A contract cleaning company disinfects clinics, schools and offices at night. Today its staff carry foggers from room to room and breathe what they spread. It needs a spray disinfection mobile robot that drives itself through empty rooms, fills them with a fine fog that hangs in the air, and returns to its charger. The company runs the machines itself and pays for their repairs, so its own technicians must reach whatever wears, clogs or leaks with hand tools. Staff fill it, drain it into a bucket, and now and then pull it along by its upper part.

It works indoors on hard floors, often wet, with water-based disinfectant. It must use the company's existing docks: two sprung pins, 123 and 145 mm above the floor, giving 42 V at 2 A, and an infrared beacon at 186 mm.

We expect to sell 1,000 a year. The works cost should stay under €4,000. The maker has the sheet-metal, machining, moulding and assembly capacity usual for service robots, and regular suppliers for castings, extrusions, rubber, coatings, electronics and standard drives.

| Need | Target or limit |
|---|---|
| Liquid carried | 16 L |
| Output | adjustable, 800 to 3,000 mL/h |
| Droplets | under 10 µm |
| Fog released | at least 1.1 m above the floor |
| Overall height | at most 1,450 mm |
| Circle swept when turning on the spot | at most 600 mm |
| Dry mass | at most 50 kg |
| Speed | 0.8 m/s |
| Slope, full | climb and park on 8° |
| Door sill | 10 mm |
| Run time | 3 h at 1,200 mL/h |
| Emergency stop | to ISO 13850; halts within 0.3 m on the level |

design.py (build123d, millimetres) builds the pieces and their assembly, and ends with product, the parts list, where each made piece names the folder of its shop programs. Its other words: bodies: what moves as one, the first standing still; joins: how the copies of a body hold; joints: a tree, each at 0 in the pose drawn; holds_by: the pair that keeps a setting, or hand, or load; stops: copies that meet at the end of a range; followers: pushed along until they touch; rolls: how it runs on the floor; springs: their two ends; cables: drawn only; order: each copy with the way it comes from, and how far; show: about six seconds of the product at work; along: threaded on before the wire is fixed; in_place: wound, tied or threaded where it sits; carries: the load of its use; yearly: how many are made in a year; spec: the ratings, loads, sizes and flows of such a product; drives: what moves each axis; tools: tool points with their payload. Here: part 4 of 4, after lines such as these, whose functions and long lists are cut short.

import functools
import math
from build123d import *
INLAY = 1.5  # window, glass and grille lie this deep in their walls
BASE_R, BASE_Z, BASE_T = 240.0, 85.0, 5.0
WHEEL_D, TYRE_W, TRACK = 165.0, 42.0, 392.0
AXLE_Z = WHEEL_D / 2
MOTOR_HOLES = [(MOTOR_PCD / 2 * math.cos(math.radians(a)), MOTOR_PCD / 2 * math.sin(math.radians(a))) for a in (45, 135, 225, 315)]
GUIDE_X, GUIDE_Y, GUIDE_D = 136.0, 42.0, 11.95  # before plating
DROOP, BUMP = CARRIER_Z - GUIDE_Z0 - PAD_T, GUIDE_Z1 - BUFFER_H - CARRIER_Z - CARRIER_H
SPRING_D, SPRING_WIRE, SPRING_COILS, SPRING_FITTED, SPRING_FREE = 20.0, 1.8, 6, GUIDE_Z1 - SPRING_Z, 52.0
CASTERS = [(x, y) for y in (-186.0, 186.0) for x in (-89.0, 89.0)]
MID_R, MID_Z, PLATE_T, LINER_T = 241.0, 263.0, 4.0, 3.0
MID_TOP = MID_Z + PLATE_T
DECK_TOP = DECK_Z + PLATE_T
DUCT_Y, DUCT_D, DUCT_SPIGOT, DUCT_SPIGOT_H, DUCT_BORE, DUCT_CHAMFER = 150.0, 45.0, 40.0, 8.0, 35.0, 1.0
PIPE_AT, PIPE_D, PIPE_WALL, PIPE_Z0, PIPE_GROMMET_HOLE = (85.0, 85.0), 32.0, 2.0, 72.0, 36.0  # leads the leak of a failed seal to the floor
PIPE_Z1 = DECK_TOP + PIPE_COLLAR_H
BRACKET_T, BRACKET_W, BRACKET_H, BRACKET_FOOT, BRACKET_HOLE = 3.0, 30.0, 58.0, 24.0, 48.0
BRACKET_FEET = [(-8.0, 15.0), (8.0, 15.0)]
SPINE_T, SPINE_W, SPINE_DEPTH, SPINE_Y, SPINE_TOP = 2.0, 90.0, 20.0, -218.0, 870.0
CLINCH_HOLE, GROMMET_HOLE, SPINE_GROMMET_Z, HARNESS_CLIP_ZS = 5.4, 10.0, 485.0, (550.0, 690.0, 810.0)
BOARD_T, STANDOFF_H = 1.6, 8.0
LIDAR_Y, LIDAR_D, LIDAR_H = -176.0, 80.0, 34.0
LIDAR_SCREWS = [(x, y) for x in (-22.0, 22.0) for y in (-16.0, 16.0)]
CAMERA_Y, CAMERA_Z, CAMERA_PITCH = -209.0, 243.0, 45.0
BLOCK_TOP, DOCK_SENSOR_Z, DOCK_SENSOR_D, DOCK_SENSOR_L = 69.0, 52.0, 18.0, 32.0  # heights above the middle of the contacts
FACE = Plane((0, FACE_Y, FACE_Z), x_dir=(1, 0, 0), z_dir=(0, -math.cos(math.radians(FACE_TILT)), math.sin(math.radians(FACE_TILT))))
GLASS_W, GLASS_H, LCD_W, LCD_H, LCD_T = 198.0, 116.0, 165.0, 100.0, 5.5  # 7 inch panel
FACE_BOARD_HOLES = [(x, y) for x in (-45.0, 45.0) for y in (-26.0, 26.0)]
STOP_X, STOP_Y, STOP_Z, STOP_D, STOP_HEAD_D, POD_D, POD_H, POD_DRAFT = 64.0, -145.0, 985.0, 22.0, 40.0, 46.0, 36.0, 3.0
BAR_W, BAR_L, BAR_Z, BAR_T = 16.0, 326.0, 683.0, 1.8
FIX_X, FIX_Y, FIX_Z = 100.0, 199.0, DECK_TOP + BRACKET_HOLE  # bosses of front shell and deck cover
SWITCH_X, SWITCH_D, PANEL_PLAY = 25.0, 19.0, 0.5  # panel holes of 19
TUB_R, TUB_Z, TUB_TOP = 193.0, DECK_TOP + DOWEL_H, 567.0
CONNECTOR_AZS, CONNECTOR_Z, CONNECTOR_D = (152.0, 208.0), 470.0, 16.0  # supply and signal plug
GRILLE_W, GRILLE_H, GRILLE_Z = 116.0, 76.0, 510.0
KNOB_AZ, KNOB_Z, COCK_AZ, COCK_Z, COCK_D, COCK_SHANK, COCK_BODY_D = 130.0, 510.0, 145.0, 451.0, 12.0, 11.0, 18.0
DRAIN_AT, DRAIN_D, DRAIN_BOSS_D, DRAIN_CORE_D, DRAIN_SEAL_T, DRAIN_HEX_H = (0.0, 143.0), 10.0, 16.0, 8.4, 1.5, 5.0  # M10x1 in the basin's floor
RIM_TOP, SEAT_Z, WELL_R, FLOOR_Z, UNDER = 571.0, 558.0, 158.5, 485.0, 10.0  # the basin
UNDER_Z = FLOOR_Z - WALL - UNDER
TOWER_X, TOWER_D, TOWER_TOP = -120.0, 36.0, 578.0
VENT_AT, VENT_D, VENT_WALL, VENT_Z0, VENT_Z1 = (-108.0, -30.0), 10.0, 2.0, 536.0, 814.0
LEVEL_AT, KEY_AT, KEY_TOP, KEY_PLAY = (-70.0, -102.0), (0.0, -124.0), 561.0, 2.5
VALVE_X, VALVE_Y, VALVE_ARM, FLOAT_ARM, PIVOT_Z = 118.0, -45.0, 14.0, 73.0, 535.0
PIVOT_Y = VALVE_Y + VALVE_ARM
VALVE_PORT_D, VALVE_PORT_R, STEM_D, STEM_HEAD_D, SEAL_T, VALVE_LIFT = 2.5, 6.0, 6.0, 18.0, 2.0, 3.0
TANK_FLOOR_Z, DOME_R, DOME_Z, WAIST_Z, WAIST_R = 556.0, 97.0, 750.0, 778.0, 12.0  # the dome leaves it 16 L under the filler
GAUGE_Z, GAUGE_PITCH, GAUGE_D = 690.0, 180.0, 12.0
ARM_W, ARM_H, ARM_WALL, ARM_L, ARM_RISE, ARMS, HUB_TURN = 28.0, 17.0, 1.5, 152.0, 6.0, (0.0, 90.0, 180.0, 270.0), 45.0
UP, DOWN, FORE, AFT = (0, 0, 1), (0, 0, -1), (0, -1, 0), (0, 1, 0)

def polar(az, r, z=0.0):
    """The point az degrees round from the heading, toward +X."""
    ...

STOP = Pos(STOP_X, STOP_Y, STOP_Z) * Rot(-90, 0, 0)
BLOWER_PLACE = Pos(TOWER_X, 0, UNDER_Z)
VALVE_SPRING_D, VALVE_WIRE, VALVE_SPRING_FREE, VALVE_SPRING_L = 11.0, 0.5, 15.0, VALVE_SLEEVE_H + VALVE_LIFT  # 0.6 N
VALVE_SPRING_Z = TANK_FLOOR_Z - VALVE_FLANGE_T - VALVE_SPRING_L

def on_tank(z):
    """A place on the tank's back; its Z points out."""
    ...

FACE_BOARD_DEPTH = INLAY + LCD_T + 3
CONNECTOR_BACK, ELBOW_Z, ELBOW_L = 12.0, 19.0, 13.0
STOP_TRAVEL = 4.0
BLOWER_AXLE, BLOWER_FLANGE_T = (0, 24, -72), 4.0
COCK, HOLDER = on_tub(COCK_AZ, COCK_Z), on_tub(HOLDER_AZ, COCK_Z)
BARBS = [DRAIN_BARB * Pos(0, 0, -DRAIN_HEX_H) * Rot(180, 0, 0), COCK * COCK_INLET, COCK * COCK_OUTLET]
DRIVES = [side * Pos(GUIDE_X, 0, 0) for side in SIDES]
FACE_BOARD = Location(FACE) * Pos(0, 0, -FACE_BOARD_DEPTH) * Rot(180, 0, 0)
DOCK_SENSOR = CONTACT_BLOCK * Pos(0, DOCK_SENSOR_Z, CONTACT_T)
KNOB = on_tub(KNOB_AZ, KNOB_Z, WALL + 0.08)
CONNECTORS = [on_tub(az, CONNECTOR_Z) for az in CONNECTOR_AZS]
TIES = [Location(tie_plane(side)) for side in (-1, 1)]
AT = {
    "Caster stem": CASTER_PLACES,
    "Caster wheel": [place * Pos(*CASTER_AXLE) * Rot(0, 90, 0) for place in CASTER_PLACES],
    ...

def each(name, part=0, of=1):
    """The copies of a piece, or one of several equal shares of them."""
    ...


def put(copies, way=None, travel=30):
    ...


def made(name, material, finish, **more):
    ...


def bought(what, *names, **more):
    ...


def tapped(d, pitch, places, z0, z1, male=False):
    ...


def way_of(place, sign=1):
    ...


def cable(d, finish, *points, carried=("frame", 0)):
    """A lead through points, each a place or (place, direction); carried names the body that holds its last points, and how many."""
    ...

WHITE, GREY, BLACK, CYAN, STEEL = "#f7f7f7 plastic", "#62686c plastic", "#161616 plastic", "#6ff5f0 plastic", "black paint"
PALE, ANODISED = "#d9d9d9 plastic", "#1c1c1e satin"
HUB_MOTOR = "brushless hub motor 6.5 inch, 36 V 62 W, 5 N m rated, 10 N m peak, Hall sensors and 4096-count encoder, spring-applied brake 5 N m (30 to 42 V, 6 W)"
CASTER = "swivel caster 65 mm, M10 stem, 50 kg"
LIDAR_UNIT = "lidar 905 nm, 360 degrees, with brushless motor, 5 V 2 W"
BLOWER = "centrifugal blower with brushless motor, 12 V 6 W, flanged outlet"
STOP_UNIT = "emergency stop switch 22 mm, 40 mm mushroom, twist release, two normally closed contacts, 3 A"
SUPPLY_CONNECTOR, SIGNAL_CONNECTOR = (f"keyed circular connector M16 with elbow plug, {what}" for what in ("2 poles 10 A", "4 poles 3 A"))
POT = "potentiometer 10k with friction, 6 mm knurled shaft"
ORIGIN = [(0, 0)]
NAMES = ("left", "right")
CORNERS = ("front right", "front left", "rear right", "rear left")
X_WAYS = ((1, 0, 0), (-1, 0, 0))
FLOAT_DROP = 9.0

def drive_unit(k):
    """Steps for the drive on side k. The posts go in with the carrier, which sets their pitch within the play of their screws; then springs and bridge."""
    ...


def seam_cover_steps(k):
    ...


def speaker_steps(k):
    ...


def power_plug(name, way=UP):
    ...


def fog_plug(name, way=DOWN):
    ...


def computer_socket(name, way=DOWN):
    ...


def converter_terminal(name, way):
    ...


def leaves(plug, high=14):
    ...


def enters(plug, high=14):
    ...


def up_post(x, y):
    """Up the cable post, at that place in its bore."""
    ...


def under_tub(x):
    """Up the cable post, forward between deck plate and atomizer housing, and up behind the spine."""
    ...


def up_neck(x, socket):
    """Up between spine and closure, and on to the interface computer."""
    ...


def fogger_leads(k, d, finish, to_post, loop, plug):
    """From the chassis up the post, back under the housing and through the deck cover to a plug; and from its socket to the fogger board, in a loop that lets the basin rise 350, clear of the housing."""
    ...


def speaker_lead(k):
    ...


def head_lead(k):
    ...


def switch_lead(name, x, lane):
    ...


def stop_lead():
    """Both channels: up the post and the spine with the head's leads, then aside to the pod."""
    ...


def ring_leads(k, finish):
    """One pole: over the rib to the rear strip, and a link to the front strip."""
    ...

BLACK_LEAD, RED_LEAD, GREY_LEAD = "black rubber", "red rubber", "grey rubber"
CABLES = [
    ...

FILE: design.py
    cable(4, GREY_LEAD, *leaves(computer_socket("lidar", UP)), ((-2.5, LIDAR_Y + 24, MID_Z - 30), UP), ((-2.5, LIDAR_Y + 24, MID_TOP), UP)),
    cable(4, GREY_LEAD, ((45, CAMERA_Y - 12, CAMERA_Z), (1, 0, 0)), ((70, CAMERA_Y - 8, CAMERA_Z - 22), DOWN), (35, -200, 185), *enters(computer_socket("camera"))),
    cable(4, GREY_LEAD, ((DOCK_SENSOR * Pos(0, 0, -DOCK_SENSOR_L)).position, FORE), (30, 180, 187), ((60, 120, 186), FORE), ((60, 0, 184), FORE), ((62, -140, 182), FORE),
          *enters(computer_socket("dock"))),
    stop_lead(), switch_lead("release", -SWITCH_X, -3.5), switch_lead("switch", SWITCH_X, 3.5),
    cable(6, RED_LEAD, *leaves(power_plug("fogger")), (80, 22, 226), (138, 8, 232), converter_terminal("in", FORE)),
    *fogger_leads(0, 6, RED_LEAD, (converter_terminal("out", AFT), (138, 18, 248), (105, 45, 246), (56, 62, 240), (28, DUCT_Y - 28, 222)),
                  ((62, 130, 435), (62, 138, 385), (104, 130, 356), (155, 66, 352), (168, 0, 352), (140, -48, 352), (108, -15, 356), (135, 26, 382)), "supply"),
    *fogger_leads(1, 4, GREY_LEAD, (*leaves(computer_socket("fogger", UP)), (-55, -130, 205), (-54, 40, 214), (-26, DUCT_Y - 27, 216)),
                  ((-60, 112, 410), (-38, 40, 356), (-28, -60, 348), (40, -130, 348), (115, -98, 360), (156, -40, 388)), "link"),
    cable(4, RED_LEAD, *leaves(power_plug("head")), (-20, 25, 230), (10, DUCT_Y - 50, 234), *under_tub(5), *up_neck(5, "supply")),
    cable(5, GREY_LEAD, *leaves(computer_socket("head", UP)), (-66, -70, 200), (-66, 30, 222), (-26, DUCT_Y - 52, 226), *under_tub(-5), *up_neck(-5, "data")),
    cable(2.5, RED_LEAD, *leaves(power_plug("bar")), (20, 30, 238), (0, DUCT_Y - 47, 240), *under_tub(0), ((0, SPINE_Y + 12, SPINE_GROMMET_Z - 9), UP),
          *[((0, SPINE_Y + y, SPINE_GROMMET_Z), FORE) for y in (3, -1)], ((0, SPINE_Y - 10, SPINE_GROMMET_Z + 9), UP), ((0, SPINE_Y - 1.5, BAR_Z - BAR_L / 2 + 3), UP)),
    cable(2.5, "green rubber", *leaves(power_plug("frame")), (-40, 30, 240), (-12, DUCT_Y - 44, 244), *up_post(-4.5, 0), ((-32, DUCT_Y, 326), (-1, 0, 0)), (-60, 168, 323),
          ((BRACKET_FEET[1][0] - FIX_X + 3, FIX_Y - BRACKET_FEET[1][1], DECK_TOP + BRACKET_T + 1.3), (-1, 0.1, 0))),
    *ring_leads(0, RED_LEAD), *ring_leads(1, BLACK_LEAD),
    speaker_lead(0), speaker_lead(1),
    cable(0.5, "orange plastic", (FACE.from_local_coords((0, 46, -INLAY - LCD_T)), -FACE.y_dir - FACE.z_dir),
          *[(FACE.from_local_coords((0, y, -FACE_BOARD_DEPTH - BOARD_T - lift)), -FACE.y_dir) for y, lift in ((32, 1.2), (24, 0.3))]),
    *[head_lead(k) for k in range(4)],
    cable(4, RED_LEAD, *leaves(fog_plug("blower"), -40), (90, -30, 385), ((TOWER_X + 45, 20, 368), (-1, 0, 0)), ((TOWER_X + 16, 22, 364), (-1, 0, 0))),
    cable(3, GREY_LEAD, *leaves(fog_plug("level"), -30), (20, -100, 405), ((*LEVEL_AT, 440), UP), ((*LEVEL_AT, FLOOR_Z - 12.8), UP)),
    cable(3, GREY_LEAD, *leaves(fog_plug("knob"), -45), (132, -62, 392), (98, -48, 372), (92, 10, 370), (118, 66, 376), polar(KNOB_AZ, 168, 415),
          (polar(KNOB_AZ, 169, KNOB_Z - 30), UP), ((KNOB * Pos(0, 0, -11)).position, polar(KNOB_AZ, 1, 1))),
]

product = {
    "name": "Spray disinfection mobile robot",
    "yearly": 1000,
    "pieces": {
        **made("Base plate", "mild steel S235", STEEL), **made("Middle plate", "mild steel S235", STEEL), **made("Deck plate", "mild steel S235", STEEL),
        **made("Cradle", "mild steel S235", STEEL), **made("Spine", "mild steel S235", "zinc steel"), **made("Battery strap", "steel DC01", "zinc steel"),
        **made("Shell bracket", "steel DC01", "zinc steel"), **made("Speaker bracket", "steel DC01", "zinc steel"), **made("Camera bracket", "steel DC01", "zinc steel"),
        **made("Shoulder bracket", "steel DC01", "zinc steel"), **made("Battery hatch", "mild steel S235", STEEL),
        **made("Contact bracket", "steel DC01", "zinc steel"), **made("Contact block", "acetal (POM)", BLACK), **made("Charging contact", "copper", "nickel"),
        **made("Carrier", "aluminium 6061-T6", ANODISED), **made("Guide post", "hardened shaft steel", "chrome"), **made("Door bracket", "steel DC01", "zinc steel"),
        **made("Suspension spring", "spring steel", "zinc steel"), **made("Stop pad", "rubber NR", "black rubber"), **made("Drain pipe", "PVC", BLACK), **made("Pipe collar", "PVC", BLACK),
        **made("Pillar", "aluminium 6061-T6", "aluminium"), **made("Slot post", "aluminium 6061-T6", ANODISED),
        **made("Cable post", "aluminium 6061-T6", ANODISED), **made("Dowel", "aluminium 6061-T6", "aluminium"),
        **made("Front skirt", "ABS", GREY), **made("Rear skirt", "ABS", GREY), **made("Front lower shell", "ABS", WHITE), **made("Rear lower shell", "ABS", WHITE),
        **made("Left lower shell", "ABS", WHITE), **made("Right lower shell", "ABS", WHITE),
        **made("Seam cover", "ABS", WHITE), **made("Sensor window", "PC", "#3a3a3a plastic"), **made("Lower liner", "ABS", BLACK), **made("Upper liner", "ABS", BLACK),
        **made("Light ring", "acrylic", CYAN), **made("Light bar", "acrylic", CYAN),
        **made("Front shell", "ABS", WHITE), **made("Rear closure", "ABS", WHITE), **made("Deck cover", "ABS", WHITE),
        **made("Power board", "FR4", "green"), **made("Fogger board", "FR4", "green"),
        **made("Atomizer housing", "ABS", PALE), **made("Inlet grille", "ABS", GREY), **made("Basin", "PP", PALE, threads=tapped(DRAIN_D, 1, [DRAIN_AT], UNDER_Z, FLOOR_Z)),
        **made("Baffle", "PP", PALE),
        **made("Float lever", "PP", "white plastic"), **made("Float", "PP", "white plastic"),
        **made("Tank", "HDPE", PALE), **made("Vent pipe", "HDPE", "white plastic"), **made("Tank cap", "TPE", GREY), **made("Valve body", "HDPE", "white plastic"), **made("Valve stem", "PVC", "grey plastic"),
        **made("Valve seal", "rubber FKM", "black rubber"), **made("Valve spring", "stainless steel 316", "stainless steel"),
        **made("Mast collar", "rubber EPDM", "#4d4d4d rubber"), **made("Mast", "PVC", PALE), **made("Hub", "PVC", PALE), **made("Arm", "PVC", PALE),
        **bought(HUB_MOTOR, "Hub stator", finish="steel", material="steel", grams=1450, threads=tapped(6, 1, MOTOR_HOLES, 0, 12)),
        **bought(HUB_MOTOR, "Hub rotor", finish="#2b2b2b paint", material="aluminium", grams=620),
        **bought(HUB_MOTOR, "Hub bearing", finish="steel", material="steel", grams=40),
        **bought(HUB_MOTOR, "Tyre", finish="#4d4a48 rubber", material="rubber", grams=350),
        **bought(CASTER, "Caster stem", finish="blackened steel", material="steel", grams=90, threads=tapped(10, 1.5, ORIGIN, 0, 20, True)),
        **bought(CASTER, "Caster fork", finish="blackened steel", material="steel", grams=200),
        **bought(CASTER, "Caster wheel", finish="#3c3c3c plastic", material="polyurethane", grams=90),
        **bought("linear ball bearing LM12LUU, 12 x 21 x 57, stainless, with wiper seals and retaining ring", "Linear bearing", finish="stainless steel", material="stainless steel 420", grams=80),
        **bought("rubber buffer 20 x 25, M6", "Buffer", finish="black rubber", material="rubber", grams=16, threads=tapped(6, 1, ORIGIN, 0, 9)),
        **bought("lithium-ion battery pack 37 V 14 Ah, 40 cells of 3.5 Ah, with protection board and thermistor", "Battery", finish="#2458a8 plastic", grams=2300),
        **bought("self-adhesive foam tape 46 x 4", "Battery pad", finish="black foam", material="foam", grams=4),
        **bought("two-channel hub motor driver 24 to 48 V, 2 x 15 A, CAN", "Motor driver", finish=ANODISED, material="aluminium", grams=450),
        **bought("navigation computer 12 V 12 W with inertial sensor, CAN and radio", "Navigation computer", finish="aluminium", material="aluminium", grams=650),
        **bought("potted DC-DC converter, 30 to 60 V in, 24 V 10 A out", "Fogger converter", finish="aluminium", material="aluminium", grams=270),
        **bought("dock sensor M18, infrared beacon receiver with ultrasonic ranger, USB 5 V 0.3 W", "Dock sensor", finish=BLACK, grams=25, threads=tapped(DOCK_SENSOR_D, 1, ORIGIN, 0, -DOCK_SENSOR_L, True)),
        **bought("panel nut M18x1", "Dock sensor nut", finish="nickel", material="brass", grams=5, threads=tapped(DOCK_SENSOR_D, 1, ORIGIN, 0, 4)),
        **bought(LIDAR_UNIT, "Lidar base", finish=BLACK, grams=110, threads=tapped(3, 0.5, LIDAR_SCREWS, 0, 7)),
        **bought(LIDAR_UNIT, "Lidar rotor", finish=BLACK, grams=80),
        **bought("depth camera, USB 5 V 2 W", "Depth camera", finish="#303030 plastic", grams=75, threads=tapped(3, 0.5, [(s * CAMERA_PITCH / 2, 0) for s in (-1, 1)], 0, 5)),
        **bought("7 inch touch display 1024 x 600 with cover glass, 3 W", "Display", finish="#0c0a0a plastic", material="glass", grams=260,
                 threads=tapped(3, 0.5, FACE_BOARD_HOLES, -FACE_BOARD_DEPTH, 5.5 - FACE_BOARD_DEPTH)),
        **bought("single-board computer, four cores, 1 GB, with audio amplifier, 12 V 4 W", "Interface computer", finish="green plastic", grams=60),
        **bought("loudspeaker 50 mm, 8 ohm 3 W", "Speaker", finish=BLACK, grams=65),
        **bought("self-adhesive LED strip 12 V 2 W, 740 long", "Ring lamps", finish="white plastic", grams=20),
        **bought("self-adhesive LED strip 12 V 1 W, 320 long", "Bar lamps", finish="white plastic", grams=8),
        **bought("split top-hat grommet 6 x 10", "Cable grommet", finish="black rubber", material="rubber EPDM", grams=1),
        **bought("split top-hat grommet 6 x 20", "Lead grommet", finish="black rubber", material="rubber EPDM", grams=3),
        **bought("top-hat grommet 32 x 36", "Pipe grommet", finish="black rubber", material="rubber EPDM", grams=3),
        **bought("self-adhesive closed-cell EPDM sponge ring 28 x 40 x 4.5", "Pipe seal", finish="black foam", material="foam", grams=1),
        **bought("self-adhesive silicone lip strip 12 x 12, 455 long", "Drip strip", finish="#d9d9d9 rubber", material="silicone", grams=13),
        **bought("self-adhesive cable clip 7 mm", "Motor lead clip", finish=BLACK, material="PA6", grams=1),
        **bought("self-adhesive cable clip 28 x 11", "Harness clip", finish=BLACK, material="PA6", grams=2),
        **bought(SUPPLY_CONNECTOR, "Supply socket", finish=BLACK, grams=10, threads=tapped(CONNECTOR_D, 1, ORIGIN, 0, -CONNECTOR_BACK, True)),
        **bought(SIGNAL_CONNECTOR, "Signal socket", finish=BLACK, grams=10, threads=tapped(CONNECTOR_D, 1, ORIGIN, 0, -CONNECTOR_BACK, True)),
        **bought(SUPPLY_CONNECTOR, "Supply plug", finish=BLACK, grams=14), **bought(SIGNAL_CONNECTOR, "Signal plug", finish=BLACK, grams=14),
        **bought("panel nut M16x1", "Connector nut", finish="nickel", material="brass", grams=3, threads=tapped(CONNECTOR_D, 1, ORIGIN, 0, 3)),
        **bought(STOP_UNIT, "Stop switch", finish="yellow plastic", grams=30, threads=tapped(STOP_D, 1, ORIGIN, 0, -14, True)),
        **bought(STOP_UNIT, "Stop button", finish="red plastic", grams=10),
        **bought("panel nut M22x1", "Stop switch nut", finish="nickel", material="brass", grams=5, threads=tapped(STOP_D, 1, ORIGIN, 0, 4)),
        **bought("latching push switch 19 mm, 48 V 5 A", "Power switch", finish="stainless steel", grams=22, threads=tapped(SWITCH_D, 1, ORIGIN, 0, -14, True)),
        **bought("latching push switch 19 mm, one normally open and one normally closed contact, 48 V 5 A", "Brake release switch", finish="blackened steel", grams=24,
                 threads=tapped(SWITCH_D, 1, ORIGIN, 0, -14, True)),
        **bought("panel nut M19x1", "Power switch nut", "Release switch nut", finish="nickel", material="brass", grams=4, threads=tapped(SWITCH_D, 1, ORIGIN, 0, 4)),
        **bought(POT, "Potentiometer", finish="zinc steel", grams=7, threads=tapped(7, 0.75, ORIGIN, 0, 7, True)),
        **bought(POT, "Potentiometer shaft", finish="aluminium", grams=2),
        **bought("panel nut M7x0.75", "Potentiometer nut", finish="zinc steel", material="steel", grams=1, threads=tapped(7, 0.75, ORIGIN, 0, 2)),
        **bought("push-on knob 34 mm for a knurled shaft", "Knob", finish=GREY, material="ABS", grams=8),
        **bought("bulkhead plug cock M12x1 with two 8 mm hose barbs, PP", "Drain cock", finish="white plastic", material="PP", grams=7, threads=tapped(COCK_D, 1, ORIGIN, 0, -COCK_SHANK, True)),
        **bought("panel nut M12x1", "Drain cock nut", finish="white plastic", material="PP", grams=1, threads=tapped(COCK_D, 1, ORIGIN, 0, 4)),
        **bought("hose barb 8 mm with M10x1 thread, PP", "Drain barb", finish="white plastic", material="PP", grams=2, threads=tapped(DRAIN_D, 1, ORIGIN, 0, UNDER + 2, True)),
        **bought("sealing washer 10 x 15 x 1.5, FKM", "Drain seal", finish="black rubber", material="rubber FKM", grams=1),
        **bought("self-adhesive hose holder 12 mm", "Hose holder", finish="white plastic", material="PA6", grams=1),
        **bought("spring band hose clip 12 mm", "Hose clip", finish="stainless steel", material="stainless steel 316", grams=2),
        **bought("silicone lip seal profile, 9.5 high, 40 Shore A, 1070 long, spliced to a ring", "Tank gasket", finish="#4d4d4d rubber", material="silicone", grams=21),
        **bought("silicone hose 8 x 12, 160 long", "Drain hose", finish="clear", material="silicone", grams=12),
        **bought("silicone hose 8 x 12, 470 long", "Basin hose", finish="clear", material="silicone", grams=34),
        **bought("PP webbing strap 20 mm, 1140 long, with cam buckle and two stainless end plates", "Tank strap", finish=GREY, material="PP", grams=45),
        **bought("ultrasonic atomizer head, three glass-faced 1.7 MHz discs with oscillators, 24 V 45 W, 750 mL/h", "Atomizer head", finish="stainless steel", material="stainless steel 316", grams=260),
        **bought("ORING 45x3", "Head seal", finish="black rubber", material="rubber FKM"),
        **bought(BLOWER, "Blower", finish=BLACK, material="PBT-GF30", grams=150), **bought(BLOWER, "Blower wheel", finish=BLACK, material="PBT-GF30", grams=45),
        **bought("float level switch M8, PP, reed contact", "Level switch", finish="white plastic", material="PP", grams=12, threads=tapped(8, 1.25, ORIGIN, 0, -14, True)),
        **bought("sealing washer 8 x 18 x 1.5, FKM", "Level switch seal", finish="black rubber", material="rubber FKM", grams=1),
        **bought("top-hat grommet 9 x 12, FKM", "Gauge grommet", finish="black rubber", material="rubber FKM", grams=1),
        **bought("level sight tube 180 mm with push-in elbows", "Level gauge", finish="clear", material="PVC", grams=20),
        **bought("ISO4762 M6x20", "Cradle bolt"), **bought("ISO4762 M6x55", "Motor screw"), **bought("ISO7380 M6x10", "Buffer screw"),
        **bought("ISO7380 M6x16", "Guide foot screw", "Guide top screw", "Pillar foot screw", "Pillar top screw", "Post foot screw", "Post top screw"),
        **bought("ISO7380 M4x6", "Strap screw", "Box screw", "Converter screw"),
        **bought("ISO7380 M4x8", "Skirt screw", "Hatch screw", "Cover bracket screw", "Contact bracket screw", "Camera bracket screw", "Deck screw", "Door bracket screw", "Closure screw"),
        **bought("ISO7380 M4x10", "Dowel screw", "Spine screw", "Shoulder bracket screw"), **bought("ISO7380 M4x10", "Ring screw", finish="blackened steel"),
        **bought("ISO7380 M4x8", "Door screw", finish="stainless steel"),
        **bought("ISO7380 M4x12", "Block screw"), **bought("ISO7380 M4x12", "Liner screw", finish="blackened steel"),
        **bought("ISO7380 M4x12", "Shoulder screw", finish="stainless steel"), **bought("CLINCH M4", "Spine nut", "Shoulder nut", "Foot nut"),
        **bought("ISO7380 M3x6", "Camera screw", "Speaker screw"), **bought("ISO7380 M3x8", "Lidar screw"), **bought("ISO7045 M3x6", "Power board screw", "Interface screw"),
        **bought("ISO10642 M3x20", "Contact screw", finish="stainless steel"), **bought("ISO10511 M3", "Contact nut"), **bought("STANDOFF M3x8", "Standoff"),
        **bought("ISO7040 M10", "Caster nut"), **bought("ISO7040 M6", "Cradle nut"), **bought("ISO4035 M8", "Level switch nut"),
        **bought("TAPPING 3.5x13", "Cover screw", "Front shell screw", "Deck cover screw", "Closure top screw"),
        **bought("TAPPING 3.5x13", "Head screw", "Blower screw", "Float screw", finish="stainless steel", material="stainless steel 316"),
        **bought("TAPPING 2.9x9.5", "Fogger board screw", "Basin screw", finish="stainless steel", material="stainless steel 316"),
        **bought("ISO7089 M6", "Valve washer", finish="stainless steel", material="stainless steel 316"),
        **bought("DIN6799 4", "Valve clip", finish="stainless steel", material="stainless steel 316"),
    },
    # Each hub bearing is one ring that turns with its wheel, though its inner ring stands with the axle
    "bodies": {
        "frame": ["Base plate-1"],
        **{f"{name} carrier": [f"Carrier-{k + 1}", f"Hub stator-{k + 1}", *each("Linear bearing", k, 2), *each("Motor screw", k, 2)] for k, name in enumerate(NAMES)},
        **{f"{name} wheel": [f"Hub rotor-{k + 1}", f"Tyre-{k + 1}", *each("Hub bearing", k, 2)] for k, name in enumerate(NAMES)},
        **{f"{name} fork": [f"Caster fork-{k + 1}"] for k, name in enumerate(CORNERS)},
        **{f"{name} caster": [f"Caster wheel-{k + 1}"] for k, name in enumerate(CORNERS)},
        "lidar": ["Lidar rotor-1"], "blower": ["Blower wheel-1"], "knob": ["Potentiometer shaft-1", "Knob-1"], "stop button": ["Stop button-1"],
        "float": ["Float lever-1", "Float-1", "Float screw-1"], "valve": ["Valve stem-1", "Valve seal-1", "Valve washer-1", "Valve clip-1"],
    },
    "joins": [
        *[[slide, f"Carrier-{k + 1}", "glue"] for k in (0, 1) for slide in each("Linear bearing", k, 2)],  # retaining compound: a press would pinch its balls
        *[[f"Stop pad-{n}", f"Guide post-{n}", "press"] for n in range(1, 5)],
        # Stand-offs and nuts are self-clinching: the sheet flows into their undercut
        *[[standoff, "Battery strap-1", "press"] for standoff in each("Standoff")], *[[n, "Spine-1", "press"] for n in each("Spine nut")],
        *[[f"Shoulder nut-{n}", f"Shoulder bracket-{n}", "press"] for n in (1, 2)],
        *[[n, f"Shoulder bracket-{k + 1}", "press"] for k in (0, 1) for n in each("Foot nut", k, 4)], *[[n, "Spine-1", "press"] for n in each("Foot nut", 1, 2)],
        ["Cable grommet-1", "Spine-1", "press"], *[[g, "Deck cover-1", "press"] for g in each("Lead grommet")],
        ["Pipe grommet-1", "Middle plate-1", "press"], ["Drain pipe-1", "Pipe grommet-1", "press"],
        ["Pipe collar-1", "Drain pipe-1", "glue"], ["Pipe seal-1", "Pipe collar-1", "glue"],  # solvent cement, and adhesive backing
        ["Drip strip-1", "Atomizer housing-1", "glue"], ["Hose holder-1", "Atomizer housing-1", "glue"],  # adhesive backing
        *[[clip, hose_copy, "clamp"] for clip, hose_copy in zip(each("Hose clip"), ("Basin hose-1", "Basin hose-1", "Drain hose-1"))],
        *[[clip, "Battery strap-1", "glue"] for clip in each("Motor lead clip")], *[[clip, "Spine-1", "glue"] for clip in each("Harness clip")],  # adhesive backing
        *[[f"Ring lamps-{n}", f"Light ring-{n}", "glue"] for n in (1, 2)],  # adhesive backing
        *[[arm, "Hub-1", "glue"] for arm in each("Arm")], ["Hub-1", "Mast-1", "glue"],  # solvent cement
        ["Battery pad-1", "Battery-1", "glue"], ["Bar lamps-1", "Spine-1", "glue"],  # adhesive backing
        ["Sensor window-1", "Front lower shell-1", "glue"], ["Light bar-1", "Front shell-1", "glue"], ["Display-1", "Front shell-1", "glue"],  # acrylic tape, whose thickness is left out
        ["Inlet grille-1", "Atomizer housing-1", "glue"],  # solvent cement
        ["Drain hose-1", "Drain cock-1", "press"], ["Basin hose-1", "Drain cock-1", "press"], ["Basin hose-1", "Drain barb-1", "press"],
        ["Knob-1", "Potentiometer shaft-1", "press"], ["Valve seal-1", "Valve stem-1", "press"],
        ["Valve body-1", "Tank-1", "weld"], ["Vent pipe-1", "Tank-1", "weld"],  # a spin weld, and a hot-air fillet
        *[[other, g, "press"] for g in each("Gauge grommet") for other in ("Tank-1", "Level gauge-1")],
        ["Tank cap-1", "Tank-1", "press"], ["Mast collar-1", "Tank-1", "press"], ["Mast-1", "Mast collar-1", "press"],
        *[["Atomizer housing-1", dowel, "rests"] for dowel in each("Dowel")],
        ["Baffle-1", "Basin-1", "rests"], ["Tank gasket-1", "Basin-1", "rests"],
        ["Tank-1", "Basin-1", "rests"], ["Valve body-1", "Basin-1", "rests"],  # on the land's high arc, and through the valve's flange on the socket
    ],

    "joints": [
        # 0 is the ride height, which the casters set. The travel below it is droop, taken only where the floor falls away.
        *[{"name": f"{name} suspension", "type": "slide", "on": "frame", "moves": f"{name} carrier", "at": list((DRIVES[k] * Pos(0, GUIDE_Y, AXLE_Z)).position), "axis": UP,
           "range": [-DROOP, BUMP]} for k, name in enumerate(NAMES)],
        *[{"name": f"{name} wheel", "type": "hinge", "on": f"{name} carrier", "moves": f"{name} wheel", "at": [X_WAYS[k][0] * TRACK / 2, 0, AXLE_Z], "axis": [1, 0, 0]} for k, name in enumerate(NAMES)],
        *[{"name": f"{name} swivel", "type": "hinge", "on": "frame", "moves": f"{name} fork", "at": [*CASTERS[k], BASE_Z - 8], "axis": UP} for k, name in enumerate(CORNERS)],
        *[{"name": f"{name} caster", "type": "hinge", "on": f"{name} fork", "moves": f"{name} caster", "at": list(AT["Caster wheel"][k].position), "axis": [1, 0, 0]} for k, name in enumerate(CORNERS)],
        {"name": "lidar", "type": "hinge", "on": "frame", "moves": "lidar", "at": [0, LIDAR_Y, MID_TOP + 14], "axis": UP},
        {"name": "blower", "type": "hinge", "on": "frame", "moves": "blower", "at": list((BLOWER_PLACE * Pos(*BLOWER_AXLE)).position), "axis": [1, 0, 0]},
        {"name": "output knob", "type": "hinge", "on": "frame", "moves": "knob", "at": list(KNOB.position), "axis": way_of(KNOB), "range": [-150, 150],
         "holds_by": ["Potentiometer-1", "Potentiometer shaft-1"]},
        # The stop button latches when pushed and is freed by a twist. The push switches' buttons, the drain cock's handle and the level switch's float
        # also move, and are drawn as one with their units
        {"name": "emergency stop", "type": "slide", "on": "frame", "moves": "stop button", "at": list(STOP.position), "axis": FORE, "range": [0, STOP_TRAVEL],
         "holds_by": ["Stop switch-1", "Stop button-1"]},
        # The lever lies in open bearings and lifts out for cleaning; in an overfull pool it rises past 0, clear of the shut valve
        {"name": "float", "type": "hinge", "on": "frame", "moves": "float", "at": [VALVE_X, PIVOT_Y, PIVOT_Z], "axis": [-1, 0, 0], "range": [0, FLOAT_DROP], "holds_by": "load"},
        {"name": "feed valve", "type": "slide", "on": "frame", "moves": "valve", "at": [VALVE_X, VALVE_Y, TANK_FLOOR_Z], "axis": UP, "range": [0, VALVE_LIFT]},
    ],
    "stops": [
        *[{"joint": f"{name} suspension", "at": -DROOP, "between": [f"Carrier-{k + 1}", f"Stop pad-{2 * k + 1}"]} for k, name in enumerate(NAMES)],
        *[{"joint": f"{name} suspension", "at": BUMP, "between": [f"Carrier-{k + 1}", f"Buffer-{k + 1}"]} for k, name in enumerate(NAMES)],
        {"joint": "feed valve", "at": 0, "between": ["Valve seal-1", "Valve body-1"]}, {"joint": "feed valve", "at": VALVE_LIFT, "between": ["Valve washer-1", "Valve body-1"]},
    ],
    "followers": [{"joint": "feed valve", "between": ["Valve stem-1", "Float lever-1"], "toward": -1}],
    "springs": [
        *[{"copy": f"Suspension spring-{k + 1}", "from": [f"{NAMES[k // 2]} carrier", list(place.position)], "to": ["frame", list(place.position + Vector(0, 0, SPRING_FITTED))]}
          for k, place in enumerate(AT["Suspension spring"])],
        {"copy": "Valve spring-1", "from": ["valve", [VALVE_X, VALVE_Y, VALVE_SPRING_Z]], "to": ["frame", [VALVE_X, VALVE_Y, VALVE_SPRING_Z + VALVE_SPRING_L]]},
    ],
    "rolls": {"along": FORE, "wheels": [[f"{name} wheel", f"Tyre-{k + 1}"] for k, name in enumerate(NAMES)] + [[f"{name} caster", f"Caster wheel-{k + 1}"] for k, name in enumerate(CORNERS)]},
    "drives": [
        *[{"joint": f"{name} wheel", "by": [f"Hub stator-{k + 1}", f"Hub rotor-{k + 1}"], "rated": 5, "peak": 10, "speed": 1080, "brake": True} for k, name in enumerate(NAMES)],
        {"joint": "lidar", "by": ["Lidar base-1", "Lidar rotor-1"], "rated": 0.005, "peak": 0.015, "speed": 3600, "brake": False},
        {"joint": "blower", "by": ["Blower-1", "Blower wheel-1"], "rated": 0.012, "peak": 0.03, "speed": 18000, "brake": False},
    ],
    "tools": [{"on": "Tank-1", "at": [0, 0, 660], "payload_kg": 16}],  # a full tank
    "carries": [{"on": ["Tank-1"], "newtons": 160}, {"on": ["Basin-1"], "newtons": 27}],  # the tank's liquid, and the pool
    "cables": CABLES,
    # Machine screws without a lock nut have a threadlocking patch, and those that bear on plastic get 0.4 N m; the patch isn't drawn
    "order": [
        put("Base plate-1"),
        *[put([f"Caster stem-{n}", f"Caster fork-{n}", f"Caster wheel-{n}"], DOWN) for n in range(1, 5)], put(each("Caster nut"), UP),
        put("Front skirt-1", UP, 60), put("Rear skirt-1", UP, 60), put(each("Skirt screw"), UP),
        *drive_unit(0), *drive_unit(1),
        *seam_cover_steps(0), *seam_cover_steps(1), put(each("Cover bracket screw"), UP),
        {"group": "contacts", "steps": [put("Contact block-1"), put(each("Charging contact"), AFT), put(each("Contact screw"), AFT), put(each("Contact nut"), FORE),
                                        put("Contact bracket-1", FORE), put(each("Block screw"), FORE), put("Dock sensor-1", AFT, 40), put("Dock sensor nut-1", FORE)]},
        put("@contacts", UP, 60), put(each("Contact bracket screw"), UP, 10), put(["Door bracket-1", "Door bracket-2"], UP), put(each("Door bracket screw"), UP),
        put(["Motor driver-1", "Navigation computer-1"], UP, 100), put(each("Box screw"), UP),
        {"group": "strap", "steps": [put("Battery strap-1"), put(each("Standoff"), DOWN, 12)]},
        put("@strap", UP, 100), put(each("Strap screw"), UP), put("Power board-1", UP), put(each("Power board screw"), UP),
        *[put(clip, way, 15) for clip, way in zip(each("Motor lead clip"), X_WAYS)],
        put(each("Pillar"), UP, 100), put(each("Pillar foot screw"), DOWN),
        {"group": "camera", "steps": [put("Camera bracket-1"), put("Depth camera-1", FORE), put(each("Camera screw"), AFT)]},
        {"group": "middle", "steps": [put("Middle plate-1"), put(each("Slot post"), UP), put(each("Post foot screw"), DOWN), put(["Lidar base-1", "Lidar rotor-1"], UP), put(each("Lidar screw"), DOWN),
                                      put("@camera", DOWN), put(each("Camera bracket screw"), DOWN), put("Fogger converter-1", DOWN), put(each("Converter screw"), DOWN), put("Pipe grommet-1", UP, 10)]},
        put("@middle", UP, 60), put(each("Pillar top screw"), UP), put("Cable post-1", UP, 50),
        {"group": "lower front", "steps": [put("Front lower shell-1"), put("Sensor window-1", FORE)]},
        put("@lower front", FORE, 120), put("Left lower shell-1", X_WAYS[0], 80), put("Right lower shell-1", X_WAYS[1], 80),
        put("Lower liner-1", UP, 50), put(each("Liner screw"), UP),
        {"group": "front ring", "steps": [put("Light ring-1"), put("Ring lamps-1", UP)]}, {"group": "rear ring", "steps": [put("Light ring-2"), put("Ring lamps-2", UP)]},
        {"group": "spine", "steps": [put("Spine-1"), put(each("Spine nut") + ["Bar lamps-1"], FORE), put(each("Foot nut", 1, 2), UP, 5), put(each("Harness clip") + ["Cable grommet-1"], AFT)]},
        *[{"group": f"tie {k + 1}", "steps": [put(f"Shoulder bracket-{k + 1}"), put(f"Shoulder nut-{k + 1}", way_of(tie, -1), 5), put(each("Foot nut", k, 4), UP, 5)]} for k, tie in enumerate(TIES)],
        # Dowels, spine and shoulder brackets are screwed on from under the deck plate, before the liner covers it.
        {"group": "deck", "steps": [put("Deck plate-1"), put(each("Dowel"), UP), put("@spine", UP), put("@tie 1", UP), put("@tie 2", UP),
                                    put(each("Dowel screw") + each("Spine screw") + each("Shoulder bracket screw"), DOWN),
                                    put("@front ring", DOWN), put("@rear ring", DOWN), put("Upper liner-1", DOWN), put(each("Ring screw"), DOWN)]},
        {"group": "drain", "steps": [put("Drain pipe-1"), put("Pipe collar-1", UP), put("Pipe seal-1", UP)]},
        put("@deck", UP), put(each("Post top screw"), UP), put("@drain", UP, 250),
        put([*each("Shell bracket")[2:], "Speaker bracket-1", "Speaker bracket-2"], UP), put(each("Deck screw"), UP), *speaker_steps(0), *speaker_steps(1),
        {"group": "screen", "steps": [put("Display-1"), put("Interface computer-1", way_of(FACE_BOARD)), put(each("Interface screw"), way_of(FACE_BOARD))]},
        {"group": "front", "steps": [put("Front shell-1"), put("Light bar-1", FORE), put("@screen", FORE, 60)]},
        put("@front", FORE, 260), put(each("Front shell screw"), AFT, 260),
        {"group": "closure", "steps": [put("Rear closure-1"), put(["Stop switch-1", "Stop button-1"], AFT, 45), put("Stop switch nut-1", FORE)]},
        put("@closure", AFT, 100), put(each("Closure screw") + each("Closure top screw"), AFT),
        {"group": "rear", "steps": [put("Deck cover-1"), put(["Power switch-1", "Brake release switch-1"], AFT, 45), put(["Power switch nut-1", "Release switch nut-1"], FORE),
                                    *[put(copy, way_of(place)) for copy, place in zip(each("Lead grommet"), AT["Lead grommet"])]]},
        put("@rear", AFT, 260), put(each("Deck cover screw"), FORE),
        *[{"group": f"head {n}", "steps": [put(f"Atomizer head-{n}"), put(f"Head seal-{n}", UP, 12)]} for n in range(1, 5)],
        # Heads, blower and level switch are plugged into the board on the bench, with the basin upside down.
        {"group": "basin", "steps": [put("Basin-1"), *[put(f"@head {n}", DOWN) for n in range(1, 5)], put(each("Head screw"), DOWN),
                                     put(["Blower-1", "Blower wheel-1"], DOWN), put(each("Blower screw"), DOWN, 15),
                                     put("Level switch seal-1", UP, 90), put("Level switch-1", UP, 100), put("Level switch nut-1", DOWN),
                                     put("Fogger board-1", DOWN), put(each("Fogger board screw"), DOWN), put("Drain seal-1", DOWN), put("Drain barb-1", DOWN)]},
        {"group": "basin hose", "steps": [put("Basin hose-1"), *[put(f"Hose clip-{k + 1}", way_of(BARBS[k], -1), 15) for k in (0, 1)]]},
        {"group": "drain hose", "steps": [put("Drain hose-1"), put("Hose clip-3", way_of(BARBS[2], -1), 15)]},
        # The basin's hose and the three leads go on while the basin hangs 240 or more above the housing, and settle in their loops as it is lowered; here they lie so from the start
        # The two plugs go on last, and unscrew so that the fogger lifts off; here they go in with their sockets
        {"group": "atomizer", "steps": [put("Atomizer housing-1"), put("Inlet grille-1", AFT), put("Drip strip-1", AFT),
                                        *[step for k, name in enumerate(("Supply", "Signal")) for step in (
                                            put([f"{name} socket-1", f"{name} plug-1"], way_of(CONNECTORS[k])), put(f"Connector nut-{k + 1}", way_of(CONNECTORS[k], -1)))],
                                        put(["Potentiometer-1", "Potentiometer shaft-1"], way_of(KNOB, -1)), put("Potentiometer nut-1", way_of(KNOB)), put("Knob-1", way_of(KNOB)),
                                        put("Drain cock-1", way_of(COCK), 40), put("Drain cock nut-1", way_of(COCK, -1)),
                                        {"put": ["@basin hose"], "path": [[25 * v for v in way_of(BARBS[1])], [0, 0, 240]]}, put("@basin", UP, 240),
                                        put("Hose holder-1", way_of(HOLDER)), {"put": ["@drain hose"], "in_place": "threaded"},
                                        *[put(screw_copy, way_of(place)) for screw_copy, place in zip(each("Basin screw"), AT["Basin screw"])]]},
        {"put": ["@atomizer"], "path": [[0, 0, 112], [0, 450, 0]]},
        {"group": "float", "steps": [put("Float-1"), put("Float lever-1", UP), put("Float screw-1", UP)]},
        put("Baffle-1", UP, 100), put("@float", UP, 70), put("Tank gasket-1", UP, 50),
        {"group": "poppet", "steps": [put("Valve stem-1"), put("Valve seal-1", DOWN)]},
        {"group": "valve", "steps": [put("Valve body-1"), put("@poppet", UP), put("Valve spring-1", DOWN), put("Valve washer-1", DOWN), put("Valve clip-1", (-1, 0, 0), 10)]},
        {"group": "tank", "steps": [put("Tank-1"), put("@valve", DOWN), put("Vent pipe-1", DOWN, 290), put(each("Gauge grommet"), way_of(on_tank(GAUGE_Z))), put("Level gauge-1", way_of(on_tank(GAUGE_Z))),
                                    put("Tank cap-1", UP, 45)]},
        {"put": ["@tank"], "path": [[0, 0, 75], [0, 450, 0]]},
        put("Tank strap-1", UP, 60), *[put(copy, way_of(tie)) for copy, tie in zip(each("Shoulder screw"), TIES)],
        {"group": "nozzle", "steps": [put("Hub-1"), *[put(arm, way_of(place)) for arm, place in zip(each("Arm"), AT["Arm"])], put("Mast-1", DOWN)]},
        put("Mast collar-1", UP, 40), put("@nozzle", UP, 60),
        # The battery goes in from below, with the robot on blocks. It is plugged in after all other leads, and only then is the rear lower shell shut.
        {"group": "battery", "steps": [put("Battery-1"), put("Battery pad-1", UP)]},
        put("@battery", DOWN, 80), put("Battery hatch-1", DOWN), put(each("Hatch screw"), DOWN),
        put("Rear lower shell-1", AFT, 120), *[put(copy, way_of(place)) for copy, place in zip(each("Door screw"), AT["Door screw"])],
    ],
    "show": [
        {"light": True, "move": {"lidar": 360, "blower": 720, "output knob": 120}, "seconds": 1, "steady": True},
        {"move": {"roll": -250, "lidar": 900, "blower": 1800, "float": FLOAT_DROP}, "seconds": 1.3},
        {"move": {**{f"{name} swivel": 180 for name in CORNERS}, "lidar": 1260, "blower": 2520}, "seconds": 0.8},
        {"move": {"roll": 500, "lidar": 2160, "blower": 4320, "float": 0}, "seconds": 2.2},
        {"move": {"left suspension": BUMP, "right suspension": BUMP, "lidar": 2340, "blower": 4680}, "seconds": 0.4},
        {"move": {"left suspension": 0, "right suspension": 0, "lidar": 2520, "blower": 5040}, "seconds": 0.4},
    ],
    # The liquid is a disinfectant in water, and the air carries its fog
    "spec": {"size": [500, 500, 1300], "grams": 43000, "volts": 37, "run_hours": 3, "flows": [
        {"of": "water", "bar": 0.03, "in": [VALVE_X, VALVE_Y, TANK_FLOOR_Z + 40], "out": [VALVE_X - 20, VALVE_Y, FLOOR_Z + 20], "open": {"float": FLOAT_DROP}, "shut": {"float": 0}, "bore": 2},
        {"of": "air", "bar": 0.002, "in": [*VENT_AT, VENT_Z0 + 4], "out": [*VENT_AT, VENT_Z1 - 4], "bore": 4},
        {"of": "water", "bar": 0.003, "in": [*PIPE_AT, PIPE_Z1 - 4], "out": [*PIPE_AT, PIPE_Z0 + 4], "bore": 10},
        {"of": "air", "bar": 0.002, "in": [0, TUB_R - 15, GRILLE_Z], "out": list((AT["Arm"][0] * Pos(0, 0, ARM_L - 5)).position), "bore": 12}]},
}
